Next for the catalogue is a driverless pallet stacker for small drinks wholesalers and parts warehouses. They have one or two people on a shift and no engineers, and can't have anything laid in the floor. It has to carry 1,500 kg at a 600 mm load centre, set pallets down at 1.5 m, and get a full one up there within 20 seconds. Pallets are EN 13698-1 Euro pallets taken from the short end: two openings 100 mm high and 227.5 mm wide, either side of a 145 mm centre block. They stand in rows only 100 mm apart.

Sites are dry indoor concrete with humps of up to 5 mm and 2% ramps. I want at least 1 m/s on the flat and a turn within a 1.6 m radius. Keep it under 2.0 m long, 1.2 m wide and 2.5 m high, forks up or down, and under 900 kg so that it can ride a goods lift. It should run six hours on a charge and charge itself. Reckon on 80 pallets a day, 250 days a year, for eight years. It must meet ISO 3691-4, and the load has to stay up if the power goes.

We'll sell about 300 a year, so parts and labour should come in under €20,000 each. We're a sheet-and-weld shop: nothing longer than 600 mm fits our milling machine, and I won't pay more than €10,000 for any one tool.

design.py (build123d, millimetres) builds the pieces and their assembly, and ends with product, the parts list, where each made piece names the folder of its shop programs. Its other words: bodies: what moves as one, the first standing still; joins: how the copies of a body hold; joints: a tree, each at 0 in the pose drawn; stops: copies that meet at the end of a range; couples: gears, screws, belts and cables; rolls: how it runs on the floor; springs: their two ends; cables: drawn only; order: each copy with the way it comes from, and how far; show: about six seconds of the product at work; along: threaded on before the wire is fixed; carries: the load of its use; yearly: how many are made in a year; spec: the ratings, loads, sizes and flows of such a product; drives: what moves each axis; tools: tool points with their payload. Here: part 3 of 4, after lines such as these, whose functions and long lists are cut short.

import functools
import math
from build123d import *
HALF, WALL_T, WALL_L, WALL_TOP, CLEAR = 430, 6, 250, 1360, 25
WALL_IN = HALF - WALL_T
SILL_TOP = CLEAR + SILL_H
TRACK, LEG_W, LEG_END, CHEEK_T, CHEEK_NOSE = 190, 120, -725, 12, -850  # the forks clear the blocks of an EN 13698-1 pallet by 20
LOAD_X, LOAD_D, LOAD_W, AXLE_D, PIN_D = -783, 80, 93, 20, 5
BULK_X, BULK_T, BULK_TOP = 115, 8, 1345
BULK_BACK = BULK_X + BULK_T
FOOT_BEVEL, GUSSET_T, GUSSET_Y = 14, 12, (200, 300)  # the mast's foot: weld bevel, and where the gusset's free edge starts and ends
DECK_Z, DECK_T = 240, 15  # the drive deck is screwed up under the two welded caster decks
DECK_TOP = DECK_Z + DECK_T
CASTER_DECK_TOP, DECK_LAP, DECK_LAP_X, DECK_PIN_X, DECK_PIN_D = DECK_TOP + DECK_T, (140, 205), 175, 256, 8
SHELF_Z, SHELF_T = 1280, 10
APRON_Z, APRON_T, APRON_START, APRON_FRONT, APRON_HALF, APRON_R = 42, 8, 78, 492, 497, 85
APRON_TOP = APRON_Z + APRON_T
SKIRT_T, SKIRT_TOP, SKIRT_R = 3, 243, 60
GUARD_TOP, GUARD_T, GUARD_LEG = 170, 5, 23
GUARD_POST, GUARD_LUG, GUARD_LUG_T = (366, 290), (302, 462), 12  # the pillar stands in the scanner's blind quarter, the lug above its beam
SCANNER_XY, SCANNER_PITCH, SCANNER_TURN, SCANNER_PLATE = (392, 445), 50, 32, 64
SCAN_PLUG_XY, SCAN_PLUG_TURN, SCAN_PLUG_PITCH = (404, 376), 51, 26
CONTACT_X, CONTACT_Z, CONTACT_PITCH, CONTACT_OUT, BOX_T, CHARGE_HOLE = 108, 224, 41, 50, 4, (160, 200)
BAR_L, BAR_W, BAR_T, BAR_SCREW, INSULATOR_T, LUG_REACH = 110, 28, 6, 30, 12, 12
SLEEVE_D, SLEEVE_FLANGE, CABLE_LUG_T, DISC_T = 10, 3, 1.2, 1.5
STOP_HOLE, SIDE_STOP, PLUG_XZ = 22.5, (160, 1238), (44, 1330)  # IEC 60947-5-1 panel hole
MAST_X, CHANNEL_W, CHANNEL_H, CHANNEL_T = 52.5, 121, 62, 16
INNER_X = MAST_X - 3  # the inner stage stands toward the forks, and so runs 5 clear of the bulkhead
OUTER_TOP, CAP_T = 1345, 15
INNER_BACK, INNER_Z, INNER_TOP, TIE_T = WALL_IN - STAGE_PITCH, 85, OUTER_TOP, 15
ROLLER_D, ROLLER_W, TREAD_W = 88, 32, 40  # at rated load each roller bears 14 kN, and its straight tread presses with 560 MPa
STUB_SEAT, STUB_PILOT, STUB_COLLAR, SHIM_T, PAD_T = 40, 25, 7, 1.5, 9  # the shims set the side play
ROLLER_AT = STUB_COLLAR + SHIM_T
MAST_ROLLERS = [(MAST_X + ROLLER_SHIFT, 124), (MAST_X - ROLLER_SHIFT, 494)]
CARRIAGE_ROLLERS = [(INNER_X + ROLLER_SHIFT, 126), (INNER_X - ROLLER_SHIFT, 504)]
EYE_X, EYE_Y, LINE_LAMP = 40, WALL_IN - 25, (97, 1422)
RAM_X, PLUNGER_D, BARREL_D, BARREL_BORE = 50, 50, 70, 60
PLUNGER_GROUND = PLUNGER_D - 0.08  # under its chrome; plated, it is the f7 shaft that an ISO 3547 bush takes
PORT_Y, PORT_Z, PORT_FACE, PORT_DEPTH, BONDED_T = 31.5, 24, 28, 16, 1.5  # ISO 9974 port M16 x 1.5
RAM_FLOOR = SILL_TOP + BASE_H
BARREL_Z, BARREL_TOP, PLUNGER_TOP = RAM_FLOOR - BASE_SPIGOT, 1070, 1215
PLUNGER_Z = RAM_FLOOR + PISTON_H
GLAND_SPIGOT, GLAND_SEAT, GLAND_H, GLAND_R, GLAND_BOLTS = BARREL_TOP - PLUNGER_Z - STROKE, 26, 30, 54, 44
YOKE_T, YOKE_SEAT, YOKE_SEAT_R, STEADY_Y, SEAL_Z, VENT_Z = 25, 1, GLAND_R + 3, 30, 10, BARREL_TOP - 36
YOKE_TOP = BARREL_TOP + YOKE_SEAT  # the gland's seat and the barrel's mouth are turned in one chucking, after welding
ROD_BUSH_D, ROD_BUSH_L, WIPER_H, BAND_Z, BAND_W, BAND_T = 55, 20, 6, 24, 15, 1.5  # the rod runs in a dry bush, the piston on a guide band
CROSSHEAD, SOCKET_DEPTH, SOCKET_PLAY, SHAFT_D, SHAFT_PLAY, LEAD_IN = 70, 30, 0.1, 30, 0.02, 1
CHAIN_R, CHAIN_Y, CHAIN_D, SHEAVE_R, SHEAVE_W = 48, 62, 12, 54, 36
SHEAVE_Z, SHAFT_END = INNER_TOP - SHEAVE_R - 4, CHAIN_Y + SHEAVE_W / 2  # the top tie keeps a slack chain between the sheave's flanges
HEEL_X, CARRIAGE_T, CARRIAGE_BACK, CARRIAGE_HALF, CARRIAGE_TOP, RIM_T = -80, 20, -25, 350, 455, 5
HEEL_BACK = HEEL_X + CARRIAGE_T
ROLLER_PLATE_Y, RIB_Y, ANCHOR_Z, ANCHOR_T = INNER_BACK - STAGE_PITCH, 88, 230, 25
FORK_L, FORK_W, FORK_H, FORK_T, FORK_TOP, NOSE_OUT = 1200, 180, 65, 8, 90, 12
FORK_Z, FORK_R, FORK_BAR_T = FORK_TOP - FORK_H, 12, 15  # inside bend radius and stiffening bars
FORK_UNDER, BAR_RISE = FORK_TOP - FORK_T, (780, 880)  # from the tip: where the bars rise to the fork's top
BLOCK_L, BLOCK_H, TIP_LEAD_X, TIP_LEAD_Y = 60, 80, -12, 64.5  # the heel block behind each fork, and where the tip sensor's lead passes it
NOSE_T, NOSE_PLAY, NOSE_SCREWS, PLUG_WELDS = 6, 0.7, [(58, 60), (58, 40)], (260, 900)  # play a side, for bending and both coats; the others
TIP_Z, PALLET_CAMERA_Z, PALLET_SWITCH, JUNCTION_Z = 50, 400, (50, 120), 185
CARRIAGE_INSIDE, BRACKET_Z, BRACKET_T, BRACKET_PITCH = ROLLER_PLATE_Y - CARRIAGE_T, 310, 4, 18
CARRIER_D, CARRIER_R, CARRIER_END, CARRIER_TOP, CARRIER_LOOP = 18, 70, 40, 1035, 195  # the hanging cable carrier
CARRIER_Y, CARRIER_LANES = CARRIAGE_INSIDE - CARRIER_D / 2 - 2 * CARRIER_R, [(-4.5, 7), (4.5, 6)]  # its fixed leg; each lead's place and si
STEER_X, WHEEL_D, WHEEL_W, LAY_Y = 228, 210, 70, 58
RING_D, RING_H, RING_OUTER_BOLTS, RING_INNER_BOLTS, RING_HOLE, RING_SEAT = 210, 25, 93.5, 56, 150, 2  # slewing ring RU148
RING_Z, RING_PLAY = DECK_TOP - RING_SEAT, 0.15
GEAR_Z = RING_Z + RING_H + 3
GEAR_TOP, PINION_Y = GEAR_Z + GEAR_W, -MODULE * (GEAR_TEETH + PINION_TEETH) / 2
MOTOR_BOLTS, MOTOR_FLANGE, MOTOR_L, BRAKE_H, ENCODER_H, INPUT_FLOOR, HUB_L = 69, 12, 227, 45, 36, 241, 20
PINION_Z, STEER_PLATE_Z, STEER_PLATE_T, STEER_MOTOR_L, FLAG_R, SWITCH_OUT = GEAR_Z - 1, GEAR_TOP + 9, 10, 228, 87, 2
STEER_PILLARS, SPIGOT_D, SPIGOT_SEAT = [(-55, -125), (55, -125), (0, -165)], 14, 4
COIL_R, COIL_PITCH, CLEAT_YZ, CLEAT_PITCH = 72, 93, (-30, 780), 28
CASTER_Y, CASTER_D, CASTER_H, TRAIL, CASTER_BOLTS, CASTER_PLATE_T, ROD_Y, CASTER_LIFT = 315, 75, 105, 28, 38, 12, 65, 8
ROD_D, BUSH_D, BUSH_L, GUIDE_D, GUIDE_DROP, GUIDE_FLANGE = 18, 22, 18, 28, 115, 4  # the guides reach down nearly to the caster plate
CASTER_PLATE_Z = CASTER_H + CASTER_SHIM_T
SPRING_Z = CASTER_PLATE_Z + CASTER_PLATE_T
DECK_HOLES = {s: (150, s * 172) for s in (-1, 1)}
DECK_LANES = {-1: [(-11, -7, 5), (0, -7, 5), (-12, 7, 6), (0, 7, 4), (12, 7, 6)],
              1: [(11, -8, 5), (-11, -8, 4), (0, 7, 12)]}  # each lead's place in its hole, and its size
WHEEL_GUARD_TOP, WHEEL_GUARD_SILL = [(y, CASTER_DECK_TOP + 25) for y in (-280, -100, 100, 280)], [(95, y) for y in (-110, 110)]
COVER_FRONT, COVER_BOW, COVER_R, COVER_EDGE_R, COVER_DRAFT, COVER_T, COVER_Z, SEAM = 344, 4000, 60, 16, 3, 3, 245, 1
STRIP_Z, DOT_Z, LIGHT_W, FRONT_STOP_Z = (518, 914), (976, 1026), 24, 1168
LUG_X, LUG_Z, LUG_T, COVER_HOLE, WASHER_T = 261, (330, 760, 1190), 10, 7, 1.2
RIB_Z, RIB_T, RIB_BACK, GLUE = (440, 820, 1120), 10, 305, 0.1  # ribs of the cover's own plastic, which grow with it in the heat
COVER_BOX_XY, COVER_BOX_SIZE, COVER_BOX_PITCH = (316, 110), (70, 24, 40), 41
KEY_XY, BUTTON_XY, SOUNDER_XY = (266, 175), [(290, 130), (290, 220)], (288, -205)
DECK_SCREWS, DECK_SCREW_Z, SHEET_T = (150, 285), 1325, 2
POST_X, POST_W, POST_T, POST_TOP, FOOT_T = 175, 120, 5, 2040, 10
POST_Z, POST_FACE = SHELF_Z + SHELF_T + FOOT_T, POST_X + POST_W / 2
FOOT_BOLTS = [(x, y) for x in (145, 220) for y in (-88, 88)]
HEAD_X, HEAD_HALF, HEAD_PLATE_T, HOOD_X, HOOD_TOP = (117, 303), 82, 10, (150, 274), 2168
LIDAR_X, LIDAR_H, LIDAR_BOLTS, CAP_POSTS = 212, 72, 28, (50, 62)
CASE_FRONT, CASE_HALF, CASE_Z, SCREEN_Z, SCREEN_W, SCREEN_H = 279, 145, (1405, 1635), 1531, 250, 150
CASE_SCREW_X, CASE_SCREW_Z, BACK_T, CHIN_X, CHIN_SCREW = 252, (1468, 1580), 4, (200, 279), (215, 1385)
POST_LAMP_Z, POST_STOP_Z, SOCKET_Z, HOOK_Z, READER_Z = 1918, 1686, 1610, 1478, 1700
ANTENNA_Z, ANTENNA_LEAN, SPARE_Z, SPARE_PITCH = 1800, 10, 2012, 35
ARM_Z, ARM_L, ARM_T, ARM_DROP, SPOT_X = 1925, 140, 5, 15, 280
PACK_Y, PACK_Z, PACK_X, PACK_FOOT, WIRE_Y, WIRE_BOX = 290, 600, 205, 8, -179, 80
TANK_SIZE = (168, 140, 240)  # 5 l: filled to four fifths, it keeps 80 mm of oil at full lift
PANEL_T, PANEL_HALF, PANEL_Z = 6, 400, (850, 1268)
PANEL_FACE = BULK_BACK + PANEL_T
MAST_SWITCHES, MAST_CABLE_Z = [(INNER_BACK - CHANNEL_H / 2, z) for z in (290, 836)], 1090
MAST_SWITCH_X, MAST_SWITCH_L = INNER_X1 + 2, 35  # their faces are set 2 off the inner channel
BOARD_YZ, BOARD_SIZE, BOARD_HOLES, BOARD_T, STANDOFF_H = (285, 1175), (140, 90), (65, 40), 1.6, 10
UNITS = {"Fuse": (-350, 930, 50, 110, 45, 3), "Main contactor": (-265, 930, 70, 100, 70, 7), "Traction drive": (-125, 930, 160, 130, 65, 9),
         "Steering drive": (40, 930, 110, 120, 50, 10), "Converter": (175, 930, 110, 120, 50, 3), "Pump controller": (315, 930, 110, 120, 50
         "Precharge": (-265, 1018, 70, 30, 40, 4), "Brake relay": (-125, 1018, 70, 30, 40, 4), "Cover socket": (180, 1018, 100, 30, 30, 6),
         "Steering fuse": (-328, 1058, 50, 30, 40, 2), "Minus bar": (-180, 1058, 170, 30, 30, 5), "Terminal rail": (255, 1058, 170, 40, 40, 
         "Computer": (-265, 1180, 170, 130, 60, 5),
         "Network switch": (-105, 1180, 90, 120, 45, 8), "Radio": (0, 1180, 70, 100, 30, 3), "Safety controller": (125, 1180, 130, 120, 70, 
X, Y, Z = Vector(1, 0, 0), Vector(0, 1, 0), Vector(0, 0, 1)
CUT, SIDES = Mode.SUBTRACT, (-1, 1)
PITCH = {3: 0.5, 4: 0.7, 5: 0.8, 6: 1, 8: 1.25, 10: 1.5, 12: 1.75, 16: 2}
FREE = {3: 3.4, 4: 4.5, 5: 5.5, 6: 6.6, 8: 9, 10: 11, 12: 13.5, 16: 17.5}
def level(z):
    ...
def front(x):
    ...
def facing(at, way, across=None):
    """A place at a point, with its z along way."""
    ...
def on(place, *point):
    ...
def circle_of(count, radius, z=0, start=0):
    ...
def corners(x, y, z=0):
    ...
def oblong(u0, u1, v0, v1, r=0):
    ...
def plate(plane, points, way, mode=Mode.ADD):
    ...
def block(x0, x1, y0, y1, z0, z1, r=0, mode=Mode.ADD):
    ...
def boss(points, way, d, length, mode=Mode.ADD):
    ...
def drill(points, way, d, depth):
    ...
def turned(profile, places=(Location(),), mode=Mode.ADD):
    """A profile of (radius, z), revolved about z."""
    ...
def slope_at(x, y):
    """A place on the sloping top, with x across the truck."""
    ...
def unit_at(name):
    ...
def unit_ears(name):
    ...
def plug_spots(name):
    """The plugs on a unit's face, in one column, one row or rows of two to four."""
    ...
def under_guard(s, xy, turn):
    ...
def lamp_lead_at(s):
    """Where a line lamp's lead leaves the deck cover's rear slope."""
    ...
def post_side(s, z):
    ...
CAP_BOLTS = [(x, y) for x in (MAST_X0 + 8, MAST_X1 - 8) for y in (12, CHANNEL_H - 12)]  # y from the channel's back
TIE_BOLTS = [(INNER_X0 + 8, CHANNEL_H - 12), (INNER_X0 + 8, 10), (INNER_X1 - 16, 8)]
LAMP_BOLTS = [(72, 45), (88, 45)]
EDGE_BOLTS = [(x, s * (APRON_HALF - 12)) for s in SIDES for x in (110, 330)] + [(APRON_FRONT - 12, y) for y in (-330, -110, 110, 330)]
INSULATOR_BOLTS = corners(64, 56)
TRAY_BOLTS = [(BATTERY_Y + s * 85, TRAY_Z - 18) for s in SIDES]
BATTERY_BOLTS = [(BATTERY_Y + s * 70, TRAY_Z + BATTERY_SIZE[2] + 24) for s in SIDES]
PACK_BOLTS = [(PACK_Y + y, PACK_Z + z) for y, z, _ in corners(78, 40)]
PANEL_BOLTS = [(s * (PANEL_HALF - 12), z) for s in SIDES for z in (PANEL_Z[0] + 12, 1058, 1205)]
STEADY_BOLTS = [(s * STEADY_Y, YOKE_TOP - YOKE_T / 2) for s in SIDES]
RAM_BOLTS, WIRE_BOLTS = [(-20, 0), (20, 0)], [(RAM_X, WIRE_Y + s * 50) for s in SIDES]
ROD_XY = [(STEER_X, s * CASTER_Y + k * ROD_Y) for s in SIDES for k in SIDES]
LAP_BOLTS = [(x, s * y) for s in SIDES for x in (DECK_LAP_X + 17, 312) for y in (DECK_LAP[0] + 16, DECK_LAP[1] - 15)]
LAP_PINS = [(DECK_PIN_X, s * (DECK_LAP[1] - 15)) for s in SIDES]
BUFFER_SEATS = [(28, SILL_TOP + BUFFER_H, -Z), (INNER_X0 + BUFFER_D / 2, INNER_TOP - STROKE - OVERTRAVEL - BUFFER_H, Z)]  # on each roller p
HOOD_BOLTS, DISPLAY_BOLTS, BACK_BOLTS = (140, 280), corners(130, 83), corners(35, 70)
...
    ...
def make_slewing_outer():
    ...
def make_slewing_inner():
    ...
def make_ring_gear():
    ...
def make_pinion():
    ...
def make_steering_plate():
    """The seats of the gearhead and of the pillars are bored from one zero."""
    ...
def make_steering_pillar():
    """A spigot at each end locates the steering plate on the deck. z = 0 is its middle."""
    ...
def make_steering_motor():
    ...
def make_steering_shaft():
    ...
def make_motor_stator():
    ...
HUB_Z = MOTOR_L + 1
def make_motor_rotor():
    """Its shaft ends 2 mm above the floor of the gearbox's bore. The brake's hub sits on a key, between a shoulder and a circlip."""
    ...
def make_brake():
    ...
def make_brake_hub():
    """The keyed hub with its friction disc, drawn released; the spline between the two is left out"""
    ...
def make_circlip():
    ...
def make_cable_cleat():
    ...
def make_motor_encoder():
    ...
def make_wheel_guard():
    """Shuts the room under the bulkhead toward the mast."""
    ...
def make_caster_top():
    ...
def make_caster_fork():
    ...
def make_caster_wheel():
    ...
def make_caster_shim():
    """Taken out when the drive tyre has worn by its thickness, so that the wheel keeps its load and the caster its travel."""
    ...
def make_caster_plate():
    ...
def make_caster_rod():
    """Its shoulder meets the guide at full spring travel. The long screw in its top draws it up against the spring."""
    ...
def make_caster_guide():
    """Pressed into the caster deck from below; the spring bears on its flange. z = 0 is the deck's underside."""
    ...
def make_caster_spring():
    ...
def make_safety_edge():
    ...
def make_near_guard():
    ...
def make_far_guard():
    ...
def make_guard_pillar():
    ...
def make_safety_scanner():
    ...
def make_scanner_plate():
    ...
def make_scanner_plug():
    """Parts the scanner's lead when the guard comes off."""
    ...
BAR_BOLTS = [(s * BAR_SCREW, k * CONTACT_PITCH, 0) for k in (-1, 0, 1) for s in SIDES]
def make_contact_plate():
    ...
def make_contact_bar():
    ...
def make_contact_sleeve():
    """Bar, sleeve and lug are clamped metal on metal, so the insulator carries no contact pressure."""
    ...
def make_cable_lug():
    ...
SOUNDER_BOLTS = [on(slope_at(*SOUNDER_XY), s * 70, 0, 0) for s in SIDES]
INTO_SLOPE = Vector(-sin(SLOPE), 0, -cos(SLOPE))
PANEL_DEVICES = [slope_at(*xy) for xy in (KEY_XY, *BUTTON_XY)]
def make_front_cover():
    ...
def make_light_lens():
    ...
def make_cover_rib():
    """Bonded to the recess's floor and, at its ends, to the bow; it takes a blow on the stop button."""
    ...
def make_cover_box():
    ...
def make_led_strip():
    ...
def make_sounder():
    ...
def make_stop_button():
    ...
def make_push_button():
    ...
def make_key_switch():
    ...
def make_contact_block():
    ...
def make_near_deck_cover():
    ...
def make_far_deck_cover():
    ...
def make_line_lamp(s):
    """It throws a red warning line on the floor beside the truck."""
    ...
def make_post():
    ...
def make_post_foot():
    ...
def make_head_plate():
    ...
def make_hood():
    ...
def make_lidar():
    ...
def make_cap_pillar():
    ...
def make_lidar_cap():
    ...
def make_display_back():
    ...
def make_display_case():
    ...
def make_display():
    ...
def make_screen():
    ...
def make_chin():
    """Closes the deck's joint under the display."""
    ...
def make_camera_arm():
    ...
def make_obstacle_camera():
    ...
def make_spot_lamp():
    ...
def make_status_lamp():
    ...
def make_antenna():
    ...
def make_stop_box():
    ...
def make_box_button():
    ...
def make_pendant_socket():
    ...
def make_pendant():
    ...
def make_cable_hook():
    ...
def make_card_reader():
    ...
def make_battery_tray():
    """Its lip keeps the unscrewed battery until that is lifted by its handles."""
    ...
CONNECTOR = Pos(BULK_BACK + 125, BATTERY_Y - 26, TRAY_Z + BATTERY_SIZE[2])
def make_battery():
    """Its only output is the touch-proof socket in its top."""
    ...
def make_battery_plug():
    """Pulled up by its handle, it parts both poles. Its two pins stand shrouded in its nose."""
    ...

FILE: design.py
def make_power_pack():
    """Manifold with pump, valves and pressure switch, motor above, tank with its filler and breather cap below."""
    x, (u, v, h) = PACK_X - BULK_BACK, TANK_SIZE
    with BuildPart() as pack:
        block(0, PACK_FOOT, -92, 92, -55, 55)
        block(PACK_FOOT, x + 62, -62, 62, -35, 35, 4)
        turned([(0, 35), (57, 35), (57, 215, 8), (0, 215)], [Pos(x, 0, 0)])
        block(PACK_FOOT, PACK_FOOT + u, -v / 2, v / 2, -35 - h, -35, 20)
        boss([(PACK_FOOT + u - 16, 25, -35)], Z, 28, 22)
        boss([(x + 25, -62, 0)], -Y, 36, 60)
        boss([(x - 40, -62, 0)], -Y, 20, 18)
        boss([(x + 62, -35, 0)], X, 22, 24)
        boss([(x + 25, s * 25, 215) for s in SIDES], Z, 14, 12)
        drill([(0, y - PACK_Y, z - PACK_Z) for y, z in PACK_BOLTS], X, FREE[8], PACK_FOOT)
    return pack.part


BOARD = facing((PANEL_FACE + STANDOFF_H, *BOARD_YZ), X)


def make_panel():
    with BuildPart() as panel:
        plate(front(BULK_BACK), oblong(-PANEL_HALF, PANEL_HALF, *PANEL_Z, 8), X * PANEL_T)
        drill([(BULK_BACK, y, z) for y, z in PANEL_BOLTS], X, FREE[6], PANEL_T)
        drill([(BULK_BACK, y, z) for y, z in STEADY_BOLTS + [(CARRIER_Y, MAST_CABLE_Z)]], X, 24, PANEL_T)
        drill([p for name in UNITS for p in unit_ears(name)], -X, 4, PANEL_T)
        drill([on(BOARD, u, v, -STANDOFF_H) for u, v, _ in corners(*BOARD_HOLES)], -X, 3, PANEL_T)
    return panel.part


def make_unit(name):
    _, _, w, h, depth, _ = UNITS[name]
    with BuildPart() as unit:
        eared_box(w, h, depth, w / 2 + 6, 4)
        boss(plug_spots(name), Z, 14, 8)
    return unit.part


def make_io_board():
    w, h = BOARD_SIZE
    with BuildPart() as board:
        block(-w / 2, w / 2, -h / 2, h / 2, 0, BOARD_T)
        drill(corners(*BOARD_HOLES), Z, 3.2, BOARD_T)
    return board.part


def make_grommet(hole, wall, lanes=()):
    """z = 0 is the wall's outer face. lanes: the place and size of each lead that it grips."""
    r = hole / 2
    with BuildPart() as grommet:
        turned([(0, 1.5), (r + 2, 1.5), (r + 2, 0), (r + 0.35, 0), (r + 0.35, -wall), (r + 1, -wall), (r, -wall - 1.5), (0, -wall - 1.5)])
        for x, y, d in lanes or [(0, 0, hole - 4)]:
            drill([(x, y, 1.5)], -Z, d, wall + 3)
    return grommet.part


def make_standoff():
    with BuildPart() as standoff:
        with BuildSketch():
            RegularPolygon(2.75, 6, major_radius=False)
        extrude(amount=-STANDOFF_H)
        boss([(0, 0, -STANDOFF_H)], -Z, 3, 5)
        drill([(0, 0, 0)], -Z, 3, 7)
    return standoff.part


# ---- Standard fasteners
@functools.cache
def make_screw(kind, m, length):
    r, tip = m / 2, [(0, -length), (m / 2 - 0.4, -length), (m / 2, 0.4 - length)]
    cap, button = {3: 5.5, 4: 7, 5: 8.5, 6: 10, 8: 13, 10: 16, 16: 24}[m] / 2, {4: 7.6, 5: 9.5, 6: 10.5, 8: 14}.get(m, 0) / 2
    head, top = {"ISO4762": ([(r, 0), (cap, 0), (cap, 0.9 * m), (cap - 0.1 * m, m)], m),
                 "ISO7380": ([(r, 0), (button, 0), (button, 0.08 * m), (0.8 * button, 0.32 * m), (0.42 * m, 0.55 * m)], 0.55 * m),
                 "ISO10642": ([(r, -0.62 * m), (1.12 * m, 0)], 0), "ISO4026": ([(r, 0)], 0)}[kind]
    with BuildPart() as screw:
        turned(tip + head + [(0, top)])
        with BuildSketch(level(top)):
            RegularPolygon((0.4 if kind == "ISO4762" else 0.25 if kind == "ISO4026" else 0.3) * m, 6, major_radius=False)
        extrude(amount=-0.4 * m, mode=CUT)
    return screw.part


def make_nut(m, across, height):
    with BuildPart() as nut:
        with BuildSketch():
            RegularPolygon(across / 2, 6, major_radius=False, rotation=30)
            Circle(m / 2, mode=CUT)
        extrude(amount=height)
    return nut.part

def make_clinch_nut():
    with BuildPart() as nut:
        turned([(2.5, -0.9), (3.2, -0.9), (3.2, 0), (4.35, 0), (4.35, 2), (2.5, 2)])
    return nut.part


# ---- Where the repeated pieces stand
STEER, RAM = Pos(STEER_X, 0, 0), Pos(RAM_X, 0, 0)
AXLE, MOTOR = facing((STEER_X, 0, WHEEL_D / 2), Y), Pos(STEER_X, 0, GEAR_TOP)
LOAD_WHEELS = [facing((LOAD_X, s * TRACK, LOAD_D / 2), Y) for s in SIDES]
CHEEK_Y = [s * TRACK + y for s in SIDES for y in (-LEG_W / 2, LEG_W / 2 - CHEEK_T)]
GUIDES = [Pos(x, y, DECK_TOP) for x, y in ROD_XY]
STUBS = [facing((x, s * y, z), Y * s) for y, spots in ((INNER_BACK, MAST_ROLLERS), (ROLLER_PLATE_Y, CARRIAGE_ROLLERS)) for s in SIDES for x, z in spots]
BUFFERS = [facing((x, s * (ROLLER_PLATE_Y - CARRIAGE_T / 2), z), way) for x, z, way in BUFFER_SEATS for s in SIDES]
SHEAVES = [facing((RAM_X, s * CHAIN_Y, SHEAVE_Z), Y * s) for s in SIDES]
SHEAVE_BEARINGS = [p * Pos(0, 0, z) for p in SHEAVES for z in (-SHEAVE_W / 2, SHEAVE_W / 2 - 16)]
LOAD_BEARINGS = [p * Pos(0, 0, z) for p in LOAD_WHEELS for z in (-LOAD_W / 2, LOAD_W / 2 - 14)]
ANCHORS = [Pos(RAM_X + k * CHAIN_R, s * CHAIN_Y, z) for k, z in ((1, YOKE_TOP), (-1, ANCHOR_Z + ANCHOR_T)) for s in SIDES]
FORKS = [Pos(HEEL_X - FORK_L, s * TRACK, 0) for s in SIDES]
CASTERS = [Pos(STEER_X, s * CASTER_Y, 0) for s in SIDES]
SCANNERS, SCAN_PLUGS = ([under_guard(s, xy, turn) for s in SIDES] for xy, turn in ((SCANNER_XY, SCANNER_TURN), (SCAN_PLUG_XY, SCAN_PLUG_TURN)))
GUARD_XY = [(GUARD_POST[0], s * GUARD_POST[1]) for s in SIDES]
CONTACTS = facing((CONTACT_X, -HALF - CONTACT_OUT, CONTACT_Z), -Y)
STOP_BUTTONS = [facing((SIDE_STOP[0], s * HALF, SIDE_STOP[1]), Y * s) for s in SIDES] + [facing((RECESS_X, 0, FRONT_STOP_Z), X)]
CONTACT_BLOCKS = [p * Pos(0, 0, -t) for p, t in zip(STOP_BUTTONS + PANEL_DEVICES, (WALL_T, WALL_T, COVER_T + 0.03, COVER_T, COVER_T, COVER_T))]
FITTINGS = [post_side(s, z) * Rot(0, 0, 90) for s, z, _ in POST_FITTINGS]
READER, DISPLAY, LIDAR = facing((POST_FACE, 0, READER_Z), X, Z), facing((CASE_FRONT, 0, SCREEN_Z), X), Pos(LIDAR_X, 0, HOOD_TOP)
HEEL_BOXES = [facing((HEEL_BACK, 0, z), X) for z in (PALLET_CAMERA_Z, JUNCTION_Z)]
STEER_PLATE_TOP = STEER_PLATE_Z + STEER_PLATE_T
CARRIER_ENDS = [facing((RAM_X, CARRIAGE_INSIDE, BRACKET_Z), -Y), facing((RAM_X, CARRIER_Y - CARRIER_D / 2, CARRIER_TOP), Y)]
CLEAT, COVER_BOX = facing((BULK_BACK, *CLEAT_YZ), X, Z), facing((*COVER_BOX_XY, RIB_Z[-1]), -Z, Y)
PORT, ANTENNA = facing((RAM_X, PORT_Y, SILL_TOP + PORT_Z), Y), post_side(-1, ANTENNA_Z) * Rot(0, 0, ANTENNA_LEAN)
CABLE_LUGS = [CONTACTS * Pos(BAR_SCREW, k * CONTACT_PITCH, -SLEEVE_FLANGE) * Rot(180, 0, 0) for k in (-1, 0, 1)]
DISC_SEATS = [p * Pos(*at) for p in CABLE_LUGS for at in ((-2 * BAR_SCREW, 0, 0), (0, 0, CABLE_LUG_T))]


def heads(points, way):
    return [facing(p, way) for p in points]


def heads_on(place, points, z, flip=False):
    return [place * Pos(p[0], p[1], z) * Rot(180 * flip, 0, 0) for p in points]


# name: standard, thread, length, and where the heads bear. Between metals they are set with medium threadlocker.
# Those that pass through ABS or PC-ABS have a nylon patch instead, and those that thread into it are set dry.
SCREWS = {
    "Lap screw": ("ISO4762", 10, 30, heads([(x, y, CASTER_DECK_TOP) for x, y in LAP_BOLTS], Z)),
    "Caster screw": ("ISO4762", 8, 20, [q for p in CASTERS for q in heads_on(p, corners(CASTER_BOLTS, CASTER_BOLTS), CASTER_H - 5, True)]),
    "Rod screw": ("ISO4762", 10, 25, heads([(x, y, CASTER_PLATE_Z) for x, y in ROD_XY], -Z)),
    "Stop screw": ("ISO4762", 10, 35, heads([(x, y, CASTER_DECK_TOP + 5) for x, y in ROD_XY], Z)),
    "Ring screw": ("ISO4762", 8, 25, heads_on(STEER, RING_BOLTS, RING_Z + RING_H - 9)),
    "Wheel screw": ("ISO4762", 10, 25, heads_on(AXLE, circle_of(5, 40), 10, True)),
    "Gear screw": ("ISO10642", 8, 60, heads_on(MOTOR, circle_of(6, RING_INNER_BOLTS), 0)),
    "Flag screw": ("ISO4762", 6, 10, heads_on(MOTOR, FLAGS, 0)),
    "Motor screw": ("ISO4762", 6, 20, heads_on(MOTOR, circle_of(4, MOTOR_BOLTS, start=45), MOTOR_FLANGE)),
    "Brake screw": ("ISO4762", 5, 16, heads_on(MOTOR, circle_of(3, 54, start=30), MOTOR_L + 6)),
    "Encoder screw": ("ISO4762", 4, 10, heads_on(MOTOR, circle_of(2, 35), MOTOR_L + BRAKE_H + 3)),
    "Steering screw": ("ISO4762", 5, 16, heads_on(STEER, STEER_BOLTS, STEER_PLATE_Z, True)),
    "Pinion screw": ("ISO4762", 5, 12, heads([(STEER_X, PINION_Y, PINION_Z - 2)], -Z)),
    "Pillar screw": ("ISO4762", 8, 80, heads_on(STEER, STEER_PILLARS, STEER_PLATE_TOP)),
    "Shield screw": ("ISO7380", 5, 8, heads([(BULK_X - SHEET_T, y, z) for y, z in WHEEL_GUARD_TOP], -X)
                     + heads([(x, y, SILL_TOP + SHEET_T) for x, y in WHEEL_GUARD_SILL], Z)),
    "Pad screw": ("ISO10642", 8, 20, [p * Pos(0, 0, ROLLER_AT + ROLLER_W + PAD_T - 1.04) for p in STUBS]),
    "Cap screw": ("ISO4762", 8, 30, heads([(x, s * (WALL_IN - y), WALL_TOP) for s in SIDES for x, y in CAP_BOLTS], Z)),
    "Tie screw": ("ISO4762", 8, 30, heads([(x, s * (INNER_BACK - y), INNER_TOP + TIE_T) for s in SIDES for x, y in TIE_BOLTS], Z)),
    "Crosshead screw": ("ISO4762", 10, 30, heads([(RAM_X, s * 20, INNER_TOP + TIE_T + 2) for s in SIDES], Z)),
    "Piston screw": ("ISO4762", 16, 55, heads([(RAM_X, 0, RAM_FLOOR + 18)], -Z)),
    "Gland screw": ("ISO4762", 8, 50, heads_on(RAM, circle_of(6, GLAND_BOLTS), BARREL_TOP + GLAND_H)),
    "Plunger screw": ("ISO4026", 8, 12, heads([(RAM_X - PLUNGER_GROUND / 2 - 12, 0, PLUNGER_TOP - SOCKET_DEPTH / 2)], -X)),
    "Shaft screw": ("ISO4026", 8, 20, heads([(RAM_X - SHAFT_D / 2 - 20, 0, SHEAVE_Z)], -X)),
    "Sheave screw": ("ISO4762", 10, 25, [facing((RAM_X, s * (SHAFT_END + 5), SHEAVE_Z), Y * s) for s in SIDES]),
    "Base screw": ("ISO10642", 10, 65, heads_on(RAM, RAM_BOLTS, CLEAR, True)),
    "Steady screw": ("ISO4762", 10, 20, heads([(BULK_BACK, y, z) for y, z in STEADY_BOLTS], X)),
    "Wire screw": ("ISO4762", 6, 12, heads([(x, y, SILL_TOP + 3) for x, y in WIRE_BOLTS], Z)),
    "Nose screw": ("ISO10642", 6, 16, [facing(on(p, x, s * FORK_W / 2, z), Y * s) for p in FORKS for s in SIDES for x, z in NOSE_SCREWS]),
    "Heel screw": ("ISO4762", 5, 10, [q for p in HEEL_BOXES for q in heads_on(p, [(-62, 0), (62, 0)], 3)]),
    "Carriage screw": ("ISO4762", 5, 10, [facing((x, s * (CARRIAGE_INSIDE - t), BRACKET_Z), -Y * s) for s, t in zip(SIDES, (BRACKET_T, 3)) for x in BRACKET_X]),
    "Carrier screw": ("ISO4762", 5, 10, heads([(BULK_X - BRACKET_T, y, z) for y, z in CARRIER_BOLTS], -X)
                      + heads_on(CARRIER_ENDS[1], [(s * BRACKET_PITCH, 0) for s in SIDES], 3)),
    "Cleat screw": ("ISO4762", 5, 10, heads([(BULK_BACK + 3, y, z) for y, z in CLEAT_BOLTS], X)),
    "Hatch screw": ("ISO7380", 4, 8, heads([Vector(p) + X * SKIRT_T for p in HATCH_BOLTS], X)),
    "Edge screw": ("ISO7380", 6, 16, heads([(x, y, APRON_TOP) for x, y in EDGE_BOLTS], Z)),
    "Apron screw": ("ISO7380", 8, 20, heads([(x, y, APRON_Z) for x, y in GUARD_XY], -Z)),
    "Guard screw": ("ISO7380", 8, 16, heads([(x, y, GUARD_TOP) for x, y in GUARD_XY], Z)),
    "Lug screw": ("ISO7380", 8, 16, heads([(GUARD_LUG[0], s * GUARD_LUG[1], GUARD_TOP) for s in SIDES], Z)),
    "Scanner screw": ("ISO7380", 5, 16, [q for p in SCANNERS for q in heads_on(p, SCANNER_BOLTS, GUARD_T + SHEET_T)]),
    "Plug screw": ("ISO7380", 4, 12, [q for p in SCAN_PLUGS for q in heads_on(p, SCAN_PLUG_BOLTS, GUARD_T)]),
    "Contact screw": ("ISO10642", 6, 35, heads_on(CONTACTS, BAR_BOLTS, INSULATOR_T + BAR_T)),
    "Insulator screw": ("ISO7380", 4, 16, heads_on(CONTACTS, INSULATOR_BOLTS, INSULATOR_T)),
    "Battery screw": ("ISO4762", 8, 12, heads([(BULK_BACK + 4, y, z) for y, z in TRAY_BOLTS + BATTERY_BOLTS], X)),
    "Pack screw": ("ISO4762", 8, 16, heads([(BULK_BACK + PACK_FOOT, y, z) for y, z in PACK_BOLTS], X)),
    "Panel screw": ("ISO4762", 6, 12, heads([(PANEL_FACE, y, z) for y, z in PANEL_BOLTS], X)),
    "Unit screw": ("ISO4762", 4, 8, heads([p + X * 3 for name in UNITS for p in unit_ears(name)], X)),
    "Board screw": ("ISO4762", 3, 6, heads_on(BOARD, corners(*BOARD_HOLES), BOARD_T)),
    "Foot screw": ("ISO4762", 10, 20, heads([(x, y, POST_Z) for x, y in FOOT_BOLTS], Z)),
    "Deck screw": ("ISO7380", 5, 12, heads([(BULK_X, s * y, DECK_SCREW_Z) for s in SIDES for y in DECK_SCREWS], -X)),
    "Lamp screw": ("ISO4762", 5, 16, heads([(x, s * (WALL_IN - y), WALL_TOP + 4) for s in SIDES for x, y in LAMP_BOLTS], Z)),
    "Fitting screw": ("ISO7380", 4, 8, [q for p, pitch in zip(FITTINGS + [READER], [f[2] for f in POST_FITTINGS] + [33])
                                        for q in heads_on(p, [(-pitch, 0), (pitch, 0)], 3)]),
    "Hook screw": ("ISO7380", 4, 8, heads_on(post_side(-1, HOOK_Z), [(-15, 0), (15, 0)], SHEET_T)),
    "Spare screw": ("ISO7380", 5, 8, heads([on(Pos(POST_X, 0, POST_Z), *p) for p in SPARE_BOLTS], -Y)),
    "Arm screw": ("ISO4762", 5, 10, heads([(POST_FACE + ARM_T, y, z) for y, z in ARM_BOLTS] + [(POST_FACE + BACK_T, u, SCREEN_Z + v) for u, v, _ in BACK_BOLTS], X)),
    "Camera screw": ("ISO4762", 4, 12, heads_on(ARM, CAMERA_BOLTS, ARM_T)),
    "Spot screw": ("ISO4762", 5, 12, heads([(x, y, POST_TOP - 5) for x, y in SPOT_BOLTS], -Z)),
    "Display screw": ("ISO4762", 4, 8, heads_on(DISPLAY, DISPLAY_BOLTS, -SHEET_T, True)),
    "Case screw": ("ISO7380", 4, 8, [facing((CASE_SCREW_X, s * CASE_HALF, z), Y * s) for s in SIDES for z in CASE_SCREW_Z]),
    "Lidar screw": ("ISO4762", 4, 10, heads_on(LIDAR, corners(LIDAR_BOLTS, LIDAR_BOLTS) + corners(*CAP_POSTS), -SHEET_T, True)),
    "Roof screw": ("ISO7380", 4, 12, heads_on(LIDAR, corners(*CAP_POSTS), LIDAR_H + 10)),
    "Hood screw": ("ISO7380", 4, 8, [facing((x, s * (HEAD_HALF + SHEET_T), POST_TOP + HEAD_PLATE_T / 2), Y * s) for s in SIDES for x in HOOD_BOLTS]),
    "Sounder screw": ("ISO7380", 4, 12, heads(SOUNDER_BOLTS, -INTO_SLOPE)),
    "Box screw": ("ISO4762", 4, 12, heads_on(COVER_BOX, [(s * COVER_BOX_PITCH, 0) for s in SIDES], 3)),
    "Cover screw": ("ISO7380", 5, 12, [seat * Pos(0, 0, WASHER_T) for seat in COVER_SEATS]),
    "Chin screw": ("ISO7380", 4, 8, [facing((CHIN_SCREW[0], s * (POST_W / 2 + SHEET_T), CHIN_SCREW[1]), Y * s) for s in SIDES]),
}


def screws(name):
    return copies(make_screw(*SCREWS[name][:3]), SCREWS[name][3])


def copies(piece, places):
    return [place * piece for place in places]


if __name__ == "__main__":
    assembly = Compound(children=[
        Location() * make_sill(),  # Sill-1
        *copies(make_leg(), [Pos(LEG_END, s * TRACK, CLEAR) for s in SIDES]),  # Leg
        *copies(make_wheel_cheek(), [Pos(LOAD_X, y, LOAD_D / 2) for y in CHEEK_Y]),  # Wheel cheek
        Pos(MAST_X, -WALL_IN, SILL_TOP) * make_near_outer_channel(),  # Near outer channel-1
        Pos(MAST_X, WALL_IN, SILL_TOP) * Rot(0, 0, 180) * make_far_outer_channel(),  # Far outer channel-1
        Pos(0, -HALF, 0) * make_near_wall(),  # Near wall-1
        Pos(0, WALL_IN, 0) * make_far_wall(),  # Far wall-1
        *copies(make_foot_gusset(), [Pos(BULK_X + GUSSET_T / 2, 0, 0) * Rot(0, 0, 90 - 90 * s) for s in SIDES]),  # Foot gusset
        *copies(make_caster_deck(), [Pos(0, 0, DECK_TOP + DECK_T / 2) * Rot(90 - 90 * s, 0, 0) for s in SIDES]),  # Caster deck
        Location() * make_drive_deck(),  # Drive deck-1
        *copies(make_spring_pin(DECK_PIN_D, 2 * DECK_T), [Pos(x, y, DECK_Z) for x, y in LAP_PINS]),  # Deck pin
        Location() * make_bulkhead(),  # Bulkhead-1
        Location() * make_shelf(),  # Shelf-1
        Location() * make_apron(),  # Apron-1
        Location() * make_skirt(),  # Skirt-1
        *copies(make_guard_lug(), [Pos(0, 0, GUARD_TOP - GUARD_T - GUARD_LUG_T / 2) * Rot(90 - 90 * s, 0, 0) for s in SIDES]),  # Guard lug
        Location() * make_skirt_hatch(),  # Skirt hatch-1
        CONTACTS * make_contact_box(),  # Contact box-1
        *copies(make_cover_lug(), [Pos(0, 0, z) * Rot(90 - 90 * s, 0, 0) for s in SIDES for z in LUG_Z]),  # Cover lug
        *copies(make_load_axle(), [facing((LOAD_X, s * TRACK, LOAD_D / 2), Y * s) for s in SIDES]),  # Load axle
        *copies(make_spring_pin(PIN_D, 40), [Pos(LOAD_X, s * (TRACK + (LEG_W - CHEEK_T) / 2), LOAD_D / 2 - 18) for s in SIDES]),  # Spring pin
        *copies(make_load_hub(), LOAD_WHEELS),  # Load hub
        *copies(make_load_tyre(), LOAD_WHEELS),  # Load tyre
        *copies(bearing_ring(28.6, 20, 14), LOAD_BEARINGS),  # Load bearing inner
        *copies(bearing_ring(47, 29.2, 14), LOAD_BEARINGS),  # Load bearing outer
        *copies(make_bearing_spacer(), LOAD_WHEELS),  # Bearing spacer
        *copies(bearing_ring(28, 20.1, 1), [p * Rot(turn, 0, 0) * Pos(0, 0, LOAD_W / 2) for p in LOAD_WHEELS for turn in (180, 0)]),  # Wheel shim
        *copies(make_caster_top(), CASTERS),  # Caster top
        *copies(make_caster_fork(), CASTERS),  # Caster fork
        *copies(make_caster_wheel(), [p * facing((-TRAIL, 0, CASTER_D / 2), Y) for p in CASTERS]),  # Caster wheel
        *copies(make_caster_shim(), [p * Pos(0, 0, CASTER_H) for p in CASTERS]),  # Caster shim
        *copies(make_caster_plate(), [p * Pos(0, 0, CASTER_PLATE_Z) for p in CASTERS]),  # Caster plate
        *copies(make_caster_rod(), [Pos(x, y, SPRING_Z) for x, y in ROD_XY]),  # Caster rod
        *copies(make_caster_spring(), [Pos(x, y, SPRING_Z) for x, y in ROD_XY]),  # Caster spring
        *copies(make_caster_guide(), GUIDES),  # Caster guide
        *copies(bearing_ring(BUSH_D + 0.06, ROD_D, BUSH_L), [p * Pos(0, 0, z) for p in GUIDES for z in (0.5 - GUIDE_DROP, DECK_T - 1 - BUSH_L)]),  # Caster bush
        *copies(make_end_washer(), [Pos(x, y, CASTER_DECK_TOP) for x, y in ROD_XY] + [facing((RAM_X, s * SHAFT_END, SHEAVE_Z), Y * s) for s in SIDES]),  # End washer
        STEER * Pos(0, 0, RING_Z) * make_slewing_outer(),  # Slewing outer-1
        STEER * Pos(0, 0, RING_Z) * make_slewing_inner(),  # Slewing inner-1
        STEER * make_gearbox_case(),  # Gearbox case-1
        STEER * make_gearbox_input(),  # Gearbox input-1
        STEER * Pos(0, LAY_Y, 0) * make_gearbox_layshaft(),  # Gearbox layshaft-1
        AXLE * make_gearbox_output(),  # Gearbox output-1
        AXLE * make_drive_hub(),  # Drive hub-1
        AXLE * make_drive_tyre(),  # Drive tyre-1
        STEER * Pos(0, 0, GEAR_Z) * make_ring_gear(),  # Ring gear-1
        MOTOR * make_motor_stator(),  # Motor stator-1
        MOTOR * make_motor_rotor(),  # Motor rotor-1
        MOTOR * Pos(0, 0, MOTOR_L) * make_brake(),  # Brake-1
        MOTOR * Pos(0, 0, HUB_Z) * make_brake_hub(),  # Brake hub-1
        MOTOR * Pos(0, 0, HUB_Z + HUB_L) * make_circlip(),  # Brake circlip-1
        CLEAT * make_cable_cleat(),  # Cable cleat-1
        MOTOR * Pos(0, 0, MOTOR_L + BRAKE_H) * make_motor_encoder(),  # Motor encoder-1
        *copies(make_steering_pillar(), [STEER * Pos(x, y, (DECK_TOP + STEER_PLATE_Z) / 2) for x, y in STEER_PILLARS]),  # Steering pillar
        STEER * Pos(0, 0, STEER_PLATE_Z) * make_steering_plate(),  # Steering plate-1
        STEER * Pos(0, PINION_Y, STEER_PLATE_TOP) * make_steering_motor(),  # Steering motor-1
        STEER * Pos(0, PINION_Y, PINION_Z) * make_steering_shaft(),  # Steering shaft-1
        STEER * Pos(0, PINION_Y, PINION_Z) * make_pinion(),  # Pinion-1
        STEER * Pos(0, PINION_Y, PINION_Z - 2) * bearing_ring(18, 5.5, 2),  # Pinion washer-1
        *copies(barrel_sensor(8, STEER_PLATE_T + SWITCH_OUT, 40), [STEER * Pos(x, y, STEER_PLATE_Z - SWITCH_OUT) for x, y in STEER_SWITCHES]),  # Steering switch
        Location() * make_wheel_guard(),  # Wheel guard-1
        Pos(INNER_X, -INNER_BACK, INNER_Z) * make_near_inner_channel(),  # Near inner channel-1
        Pos(INNER_X, INNER_BACK, INNER_Z) * Rot(0, 0, 180) * make_far_inner_channel(),  # Far inner channel-1
        Location() * make_lower_tie(),  # Lower tie-1
        Location() * make_top_tie(),  # Top tie-1
        *copies(make_stub_axle(), STUBS),  # Stub axle
        *copies(bearing_ring(50, STUB_SEAT + 0.1, SHIM_T), [p * Pos(0, 0, STUB_COLLAR) for p in STUBS]),  # Roller shim
        *copies(bearing_ring(52, STUB_SEAT, ROLLER_W), [p * Pos(0, 0, ROLLER_AT) for p in STUBS]),  # Roller inner
        *copies(make_roller_ring(), [p * Pos(0, 0, ROLLER_AT) for p in STUBS]),  # Roller outer
        *copies(make_thrust_pad(), [p * Pos(0, 0, ROLLER_AT + ROLLER_W) for p in STUBS]),  # Thrust pad
        Pos(0, 0, OUTER_TOP) * make_near_mast_cap(),  # Near mast cap-1
        Pos(0, 0, OUTER_TOP) * make_far_mast_cap(),  # Far mast cap-1
        *copies(make_eye_bolt(), [Pos(EYE_X, s * EYE_Y, WALL_TOP) for s in SIDES]),  # Eye bolt
        *copies(make_grease_plug(), [facing((PLUG_XZ[0], s * HALF, PLUG_XZ[1]), Y * s) for s in SIDES]),  # Grease plug
        RAM * Pos(0, 0, SILL_TOP) * make_cylinder_base(),  # Cylinder base-1
        RAM * Pos(0, 0, BARREL_Z) * make_barrel(),  # Barrel-1
        RAM * Pos(0, 0, YOKE_TOP - YOKE_T) * make_yoke(),  # Yoke-1
        RAM * Pos(0, 0, RAM_FLOOR) * make_piston(),  # Piston-1
        RAM * Pos(0, 0, PLUNGER_Z) * make_plunger(),  # Plunger-1
        RAM * Pos(0, 0, BARREL_TOP) * make_gland(),  # Gland-1
        RAM * Pos(0, 0, BARREL_TOP - 14) * make_o_ring(),  # Gland O ring-1
        RAM * Pos(0, 0, BARREL_TOP + GLAND_H - WIPER_H - ROD_BUSH_L) * bearing_ring(ROD_BUSH_D + 0.08, PLUNGER_D + 0.08, ROD_BUSH_L),  # Rod bush-1
        RAM * Pos(0, 0, BARREL_TOP + GLAND_H) * Rot(180, 0, 0) * lip_seal(PLUNGER_D, WIPER_H, 0.3),  # Wiper-1
        RAM * Pos(0, 0, RAM_FLOOR + SEAL_Z) * lip_seal(BARREL_BORE - 8, 8),  # Piston seal-1
        RAM * Pos(0, 0, RAM_FLOOR + BAND_Z) * make_guide_band(),  # Guide band-1

        *copies(bearing_ring(24, 16.7, BONDED_T), [RAM * Pos(0, 0, RAM_FLOOR + 18), PORT]),  # Sealing washer
        facing((RAM_X, BARREL_D / 2, VENT_Z), Y) * make_breather(),  # Breather-1
        PORT * Pos(0, 0, BONDED_T) * make_burst_valve(),  # Burst valve-1
        RAM * Pos(0, 0, PLUNGER_TOP) * make_crosshead(),  # Crosshead-1
        *copies(bearing_ring(20, 10.5, 2), [Pos(RAM_X, s * 20, INNER_TOP + TIE_T) for s in SIDES]),  # Crosshead washer
        facing((RAM_X, 0, SHEAVE_Z), Y) * make_sheave_shaft(),  # Sheave shaft-1
        *copies(make_sheave_spacer(), [facing((RAM_X, s * CROSSHEAD / 2, SHEAVE_Z), Y * s) for s in SIDES]),  # Sheave spacer
        *copies(make_sheave(), SHEAVES),  # Sheave
        *copies(make_sheave_shim(), SHEAVES),  # Sheave shim
        *copies(bearing_ring(41, SHAFT_D, 16), SHEAVE_BEARINGS),  # Sheave bearing inner
        *copies(bearing_ring(62, 41.6, 16), SHEAVE_BEARINGS),  # Sheave bearing outer
        *copies(make_chain_anchor(), ANCHORS),  # Chain anchor
        *copies(make_nut(16, 24, 14.8), [p * Pos(0, 0, z) for p in ANCHORS for z in (0, -YOKE_T - 14.8)]),  # Anchor nut
        facing((RAM_X, WIRE_Y, SILL_TOP), Z, Y) * make_height_encoder(),  # Height encoder-1
        Location() * make_wire_bracket(),  # Wire bracket-1
        Pos(RAM_X, WIRE_Y, WIRE_TOP) * make_wire_eye(),  # Wire eye-1
        Location() * make_carrier_bracket(),  # Carrier bracket-1
        *copies(make_carrier_end(), CARRIER_ENDS),  # Carrier end
        *copies(barrel_sensor(12, BULK_BACK - MAST_SWITCH_X, MAST_SWITCH_L), [facing((MAST_SWITCH_X, y, z), X) for y, z in MAST_SWITCHES]),  # Mast switch
        Location() * make_carriage_plate(),  # Carriage plate-1
        Location() * make_carriage_rim(),  # Carriage rim-1
        *copies(make_carriage_rib(), [Pos(0, y, 0) for y in (-RIB_Y - CARRIAGE_T, RIB_Y)]),  # Carriage rib
        *copies(make_roller_plate(), [Pos(0, y, 0) for y in (-ROLLER_PLATE_Y, ROLLER_PLATE_Y - CARRIAGE_T)]),  # Roller plate
        *copies(make_buffer(), BUFFERS),  # Buffer
        *copies(make_heel_block(), [Pos(0, s * TRACK, FORK_UNDER + BLOCK_H / 2) * Rot(90 - 90 * s, 0, 0) for s in SIDES]),  # Heel block
        Location() * make_anchor_plate(),  # Anchor plate-1
        *copies(make_fork(), FORKS),  # Fork
        *copies(make_fork_bar(), [p * Pos(0, -LEG_GAP - FORK_BAR_T / 2, 0) for p in FORKS]),  # Fork bar
        *copies(make_mirrored_fork_bar(), [p * Pos(0, LEG_GAP + FORK_BAR_T / 2, 0) for p in FORKS]),  # Mirrored fork bar
        *copies(make_fork_nose(), FORKS),  # Fork nose
        *copies(barrel_sensor(18, NOSE_T, 50), [p * facing((0, 0, TIP_Z), X) for p in FORKS]),  # Tip sensor
        *copies(barrel_sensor(18, CARRIAGE_T, 42), [facing((HEEL_X, s * PALLET_SWITCH[0], PALLET_SWITCH[1]), X) for s in SIDES]),  # Pallet switch
        HEEL_BOXES[0] * make_pallet_camera(),  # Pallet camera-1
        HEEL_BOXES[1] * make_junction_box(),  # Junction box-1
        Location() * make_safety_edge(),  # Safety edge-1
        *copies(make_guard_pillar(), [Pos(x, y, APRON_TOP) for x, y in GUARD_XY]),  # Guard pillar
        Location() * make_near_guard(),  # Near guard-1
        Location() * make_far_guard(),  # Far guard-1
        *copies(make_safety_scanner(), SCANNERS),  # Safety scanner
        *copies(make_scanner_plate(), [p * Pos(0, 0, GUARD_T) for p in SCANNERS]),  # Scanner plate
        *copies(make_scanner_plug(), SCAN_PLUGS),  # Scanner plug
        CONTACTS * make_contact_plate(),  # Contact plate-1
        *copies(make_contact_bar(), [CONTACTS * Pos(0, k * CONTACT_PITCH, INSULATOR_T) for k in (-1, 0, 1)]),  # Contact bar
        *copies(make_contact_sleeve(), heads_on(CONTACTS, BAR_BOLTS, 0)),  # Contact sleeve
        *copies(bearing_ring(14, 6.4, DISC_T), DISC_SEATS),  # Contact washer
        *copies(make_nut(6, 10, 5.2), [p * Pos(0, 0, DISC_T) for p in DISC_SEATS]),  # Contact nut
        *copies(make_cable_lug(), CABLE_LUGS),  # Cable lug
        Location() * make_battery_tray(),  # Battery tray-1
        Location() * make_battery(),  # Battery-1
        CONNECTOR * make_battery_plug(),  # Battery plug-1
        Pos(BULK_BACK, PACK_Y, PACK_Z) * make_power_pack(),  # Power pack-1
        Location() * make_panel(),  # Panel-1
        unit_at("Fuse") * make_unit("Fuse"),  # Fuse-1
        unit_at("Main contactor") * make_unit("Main contactor"),  # Main contactor-1
        unit_at("Traction drive") * make_unit("Traction drive"),  # Traction drive-1
        unit_at("Steering drive") * make_unit("Steering drive"),  # Steering drive-1
        unit_at("Converter") * make_unit("Converter"),  # Converter-1
        unit_at("Pump controller") * make_unit("Pump controller"),  # Pump controller-1
        unit_at("Precharge") * make_unit("Precharge"),  # Precharge-1
        unit_at("Brake relay") * make_unit("Brake relay"),  # Brake relay-1
        unit_at("Cover socket") * make_unit("Cover socket"),  # Cover socket-1
        unit_at("Steering fuse") * make_unit("Steering fuse"),  # Steering fuse-1
        unit_at("Minus bar") * make_unit("Minus bar"),  # Minus bar-1
        unit_at("Terminal rail") * make_unit("Terminal rail"),  # Terminal rail-1
        unit_at("Computer") * make_unit("Computer"),  # Computer-1
        unit_at("Network switch") * make_unit("Network switch"),  # Network switch-1
        unit_at("Radio") * make_unit("Radio"),  # Radio-1
        unit_at("Safety controller") * make_unit("Safety controller"),  # Safety controller-1
        BOARD * make_io_board(),  # IO board-1
        *copies(make_standoff(), heads_on(BOARD, corners(*BOARD_HOLES), 0)),  # Standoff
        Location() * make_post_foot(),  # Post foot-1
        Pos(POST_X, 0, POST_Z) * make_post(),  # Post-1
        Location() * make_head_plate(),  # Head plate-1
        Location() * make_hood(),  # Hood-1
        LIDAR * make_lidar(),  # Lidar-1
        *copies(make_cap_pillar(), heads_on(LIDAR, corners(*CAP_POSTS), 0)),  # Cap pillar
        LIDAR * Pos(0, 0, LIDAR_H + 6) * make_lidar_cap(),  # Lidar cap-1
        Location() * make_camera_arm(),  # Camera arm-1
        ARM * make_obstacle_camera(),  # Obstacle camera-1
        Pos(SPOT_X, 0, POST_TOP) * make_spot_lamp(),  # Spot lamp-1
        *copies(make_status_lamp(), FITTINGS[:2]),  # Status lamp
        ANTENNA * make_antenna(),  # Antenna-1
        FITTINGS[2] * make_stop_box(),  # Stop box-1
        FITTINGS[2] * make_box_button(),  # Box button-1
        FITTINGS[3] * make_pendant_socket(),  # Pendant socket-1
        FITTINGS[4] * make_pendant(),  # Pendant-1
        Pos(POST_X, -POST_W / 2, HOOK_Z) * Rot(0, 0, 180) * make_cable_hook(),  # Cable hook-1
        READER * make_card_reader(),  # Card reader-1
        Location() * make_display_back(),  # Display back-1
        Location() * make_display_case(),  # Display case-1
        DISPLAY * make_display(),  # Display-1
        DISPLAY * make_screen(),  # Screen-1
        Location() * make_chin(),  # Chin-1
        Location() * make_near_deck_cover(),  # Near deck cover-1
        Location() * make_far_deck_cover(),  # Far deck cover-1
        *copies(make_clinch_nut(), heads([(BULK_BACK + SHEET_T, s * y, DECK_SCREW_Z) for s in SIDES for y in DECK_SCREWS], X)),  # Clinch nut
        Pos(0, 0, WALL_TOP) * make_line_lamp(-1),  # Near line lamp-1
        Pos(0, 0, WALL_TOP) * make_line_lamp(1),  # Far line lamp-1
        Location() * make_front_cover(),  # Front cover-1
        Location() * make_light_lens(),  # Light lens-1
        Location() * make_led_strip(),  # LED strip-1
        *copies(make_cover_rib(), [Pos(0, 0, z) for z in RIB_Z]),  # Cover rib
        COVER_BOX * make_cover_box(),  # Cover box-1
        *copies(bearing_ring(15, 5.3, WASHER_T), COVER_SEATS),  # Cover washer
        slope_at(*SOUNDER_XY) * Pos(0, 0, -COVER_T) * make_sounder(),  # Sounder-1
        *copies(make_stop_button(), STOP_BUTTONS),  # Stop button
        PANEL_DEVICES[0] * make_key_switch(),  # Key switch-1
        *copies(make_push_button(), PANEL_DEVICES[1:]),  # Push button
        *copies(make_contact_block(), CONTACT_BLOCKS),  # Contact block
        *copies(make_grommet(20, SKIRT_T), skirt_holes()),  # Skirt grommet
        *copies(make_grommet(12, SHEET_T, [(0, 0, 5)]), [lamp_lead_at(s) for s in SIDES]),  # Deck grommet
        *copies(make_grommet(16, POST_T, [(0, 0, 5)]), heads([(POST_FACE, 0, z) for z in (SCREEN_Z, ARM_Z - 30)], X)),  # Post grommet
        facing((PANEL_FACE, CARRIER_Y, MAST_CABLE_Z), X) * make_grommet(24, BULK_T + PANEL_T, [(0, -x, d) for x, d in CARRIER_LANES]),  # Mast grommet-1
        Pos(*DECK_HOLES[-1], CASTER_DECK_TOP) * make_grommet(40, DECK_T, DECK_LANES[-1]),  # Near entry grommet-1
        Pos(*DECK_HOLES[1], CASTER_DECK_TOP) * make_grommet(40, DECK_T, DECK_LANES[1]),  # Far entry grommet-1
        facing((CHARGE_HOLE[0], -WALL_IN, CHARGE_HOLE[1]), Y) * make_grommet(40, WALL_T),  # Wall grommet-1
        Pos(POST_X, 0, SHELF_Z + SHELF_T) * make_grommet(80, SHELF_T),  # Shelf grommet-1
        *copies(make_grommet(14, SHELF_T), [Pos(145, s * 400, SHELF_Z + SHELF_T) for s in SIDES]),  # Lamp grommet
        *screws("Lap screw"),  # Lap screw
        *screws("Caster screw"),  # Caster screw
        *screws("Rod screw"),  # Rod screw
        *screws("Stop screw"),  # Stop screw
        *screws("Ring screw"),  # Ring screw
        *screws("Wheel screw"),  # Wheel screw
        *screws("Gear screw"),  # Gear screw
        *screws("Flag screw"),  # Flag screw
        *screws("Motor screw"),  # Motor screw
        *screws("Brake screw"),  # Brake screw
        *screws("Encoder screw"),  # Encoder screw
        *screws("Steering screw"),  # Steering screw
        *screws("Pinion screw"),  # Pinion screw
        *screws("Pillar screw"),  # Pillar screw
        *screws("Shield screw"),  # Shield screw
        *screws("Pad screw"),  # Pad screw
        *screws("Cap screw"),  # Cap screw
        *screws("Tie screw"),  # Tie screw
        *screws("Crosshead screw"),  # Crosshead screw
        *screws("Piston screw"),  # Piston screw
        *screws("Gland screw"),  # Gland screw
        *screws("Plunger screw"),  # Plunger screw
        *screws("Shaft screw"),  # Shaft screw
        *screws("Sheave screw"),  # Sheave screw
        *screws("Base screw"),  # Base screw
        *screws("Steady screw"),  # Steady screw
        *screws("Wire screw"),  # Wire screw
        *screws("Nose screw"),  # Nose screw
        *screws("Heel screw"),  # Heel screw
        *screws("Carriage screw"),  # Carriage screw
        *screws("Carrier screw"),  # Carrier screw
        *screws("Cleat screw"),  # Cleat screw
        *screws("Hatch screw"),  # Hatch screw
        *screws("Edge screw"),  # Edge screw
        *screws("Apron screw"),  # Apron screw
        *screws("Guard screw"),  # Guard screw
        *screws("Lug screw"),  # Lug screw
        *screws("Scanner screw"),  # Scanner screw
        *screws("Plug screw"),  # Plug screw
        *screws("Contact screw"),  # Contact screw
        *screws("Insulator screw"),  # Insulator screw
        *screws("Battery screw"),  # Battery screw
        *screws("Pack screw"),  # Pack screw
        *screws("Panel screw"),  # Panel screw
        *screws("Unit screw"),  # Unit screw
        *screws("Board screw"),  # Board screw
        *screws("Foot screw"),  # Foot screw
        *screws("Deck screw"),  # Deck screw
        *screws("Lamp screw"),  # Lamp screw
        *screws("Fitting screw"),  # Fitting screw
        *screws("Hook screw"),  # Hook screw
        *screws("Spare screw"),  # Spare screw
        *screws("Arm screw"),  # Arm screw
        *screws("Camera screw"),  # Camera screw
        *screws("Spot screw"),  # Spot screw
        *screws("Display screw"),  # Display screw
        *screws("Case screw"),  # Case screw
        *screws("Lidar screw"),  # Lidar screw
        *screws("Roof screw"),  # Roof screw
        *screws("Hood screw"),  # Hood screw
        *screws("Sounder screw"),  # Sounder screw
        *screws("Box screw"),  # Box screw
        *screws("Cover screw"),  # Cover screw
        *screws("Chin screw"),  # Chin screw
    ])


# ---- The product
DARK, BLACK, SILVER, ZINC, STEEL = "#37373a paint", "#1c1c1e paint", "#bdbbb6 paint", "zinc steel", "steel"
S355, S235, DC01 = "structural steel S355", "mild steel S235", "steel DC01"
C45, CRMO, FREE_CUTTING = "steel C45", "alloy steel 42CrMo4", "free-cutting steel 11SMnPb30"
MADE = [
    (S355, DARK, "Sill, Leg, Wheel cheek, Near outer channel, Far outer channel, Near wall, Far wall, Drive deck, Bulkhead, Shelf, Apron, Cover lug, "
                 "Guard lug, Near inner channel, Far inner channel, Lower tie, Top tie, Stub axle, Near mast cap, Far mast cap, Cylinder base, Barrel, Yoke, "
                 "Foot gusset, Caster deck, Carriage plate, Carriage rib, Heel block, Roller plate, Anchor plate, Fork, Fork bar, Mirrored fork bar"),
    (S235, DARK, "Skirt, Skirt hatch, Contact box, Carriage rim, Fork nose, Near guard, Far guard, Post foot, Post, Head plate, Lidar cap, Camera arm, Display back"),
    (DC01, DARK, "Hood, Display case, Chin, Cable hook, Wheel guard"), (DC01, SILVER, "Near deck cover, Far deck cover"),
    (S235, ZINC, "Caster plate, Caster shim, Steering plate, Battery tray, Wire bracket, Carrier bracket, Scanner plate"),
    (C45, STEEL, "Load axle, Caster rod"), (C45, "blackened steel", "Sheave, Crosshead"), (CRMO, STEEL, "Ring gear, Pinion, Sheave shaft"),
    ("hardened shaft steel", "chrome", "Plunger"), ("cast iron", "cast iron", "Piston, Gland"),
    (FREE_CUTTING, ZINC, "Bearing spacer, Caster guide, End washer, Steering pillar, Sheave spacer, Sheave shim"),
    (FREE_CUTTING, "blackened steel", "Guard pillar, Cap pillar"),
    ("phosphor bronze", "bronze", "Thrust pad"), ("spring steel", "blackened steel", "Caster spring"), ("acetal (POM)", "black plastic", "Contact plate"),
    ("brass C360", "silver", "Contact bar, Contact sleeve"),
    ("aluminium 5052-H32", "aluminium", "Panel"), ("FR4", "green plastic", "IO board"), ("ABS", SILVER, "Front cover"),
    ("ABS", "black plastic", "Cover rib"), ("acrylic", "#fbfff8 plastic", "Light lens"),
]


def thread(d, start, end, male=False, pitch=None):
    return {"male": male, "d": d, "pitch": pitch or PITCH[d], "from": list(start), "to": list(end)}


def tapped(m, points, way, depth):
    return [thread(m, Vector(p), Vector(p) + way * depth) for p in points]


def bought(name, grams, finish, material="steel", threads=()):
    return {"bought": name, "grams": grams, "finish": finish, "material": material, **({"threads": list(threads)} if threads else {})}


def electric(name, grams, finish="black plastic", threads=()):
    return bought(name, grams, finish, "PC-ABS", threads)


GEARBOX, TRACTION = "spur-bevel wheel drive gearbox 27:1, 350 N m peak", "servo motor 48 V 1.5 kW 3000 rpm, 4.8 N m"
STEERING = "servo motor 48 V 400 W with absolute safety encoder and planetary gearbox 40:1 on tapered rollers, 70 flange, 3.2 kN radial"
BRAKE = "spring-applied brake 24 V 25 W, 12 N m, with keyed hub"  # 324 N m at the wheel
SLEWING, CASTER = "crossed-roller slewing ring bearing RU148, 90 x 210 x 25, sealed", "swivel caster 75 x 40, 300 kg"
ROLLER, SHEAVE_BEARING = "mast roller bearing with cylindrical tread, 40 x 88 x 40, sealed", "ball bearing 6206-2RS, 30 x 62 x 16"
LOAD_ROLLER, DRIVE_WHEEL = "polyurethane load roller 80 x 93", "polyurethane drive wheel 210 x 70"
PANEL_PC, POST_STOP = "touch display 24 V 12 W, 11.6 inch", "emergency stop box, 2 NC, 24 V"
STEM = [thread(22, (0, 0, 0), (0, 0, -18), True, 1.5)]
BOUGHT = {
    "Load hub": bought(LOAD_ROLLER, 1030, STEEL), "Load tyre": bought(LOAD_ROLLER, 250, "#2a2a2a rubber", "polyurethane"),
    "Load bearing inner": {"bought": "BEARING 6204"}, "Load bearing outer": {"bought": "BEARING 6204"},
    "Caster top": bought(CASTER, 620, ZINC), "Caster fork": bought(CASTER, 650, ZINC), "Caster wheel": bought(CASTER, 450, "#a8421e rubber", "polyurethane"),
    "Caster bush": bought("oil-filled bronze bush 18 x 22 x 18", 15, "bronze", "sintered bronze"),
    "Spring pin": bought("spring pin ISO 8752 5 x 40", 4, "blackened steel"), "Deck pin": bought("spring pin ISO 8752 8 x 30", 7, "blackened steel"),
    "Buffer": bought("polyurethane buffer 20 x 20 with M6 stud", 14, "#c9a227 rubber", "polyurethane", [thread(6, (0, 0, 0), (0, 0, -10), True)]),
    "Wheel shim": bought("shim ring DIN 988 20 x 28 x 1", 2, STEEL), "Roller shim": bought("shim ring DIN 988 40 x 50 x 1.5", 8, STEEL),
    "Crosshead washer": {"bought": "ISO7089 M10"}, "Cover washer": bought("large washer DIN 9021 5.3 x 15 x 1.2", 1.5, ZINC),
    "Cable lug": bought("tubular cable lug M6, 90 degrees", 5, "silver", "copper"),
    "Slewing outer": bought(SLEWING, 3200, STEEL), "Slewing inner": bought(SLEWING, 1900, STEEL),
    "Gearbox case": bought(GEARBOX, 8500, "#4a5560 paint", "ductile iron", tapped(8, circle_of(6, RING_INNER_BOLTS, RING_Z), -Z, 18)),
    "Gearbox input": bought(GEARBOX, 110, STEEL), "Gearbox layshaft": bought(GEARBOX, 900, STEEL),
    "Gearbox output": bought(GEARBOX, 2500, STEEL, threads=tapped(10, circle_of(5, 40, 22), Z, 16)),
    "Drive hub": bought(DRIVE_WHEEL, 3500, "cast iron", "cast iron"), "Drive tyre": bought(DRIVE_WHEEL, 1000, "#a8421e rubber", "polyurethane"),
    "Motor stator": bought(TRACTION, 7500, BLACK, "aluminium", tapped(5, circle_of(3, 54, MOTOR_L, 30), -Z, 12)), "Motor rotor": bought(TRACTION, 4000, STEEL),
    "Brake": bought(BRAKE, 1800, ZINC, threads=tapped(4, circle_of(2, 35, BRAKE_H), -Z, 10)), "Brake hub": bought(BRAKE, 200, STEEL),
    "Brake circlip": bought("retaining clip DIN 471 19 x 1.2", 1.5, "blackened steel", "spring steel"),
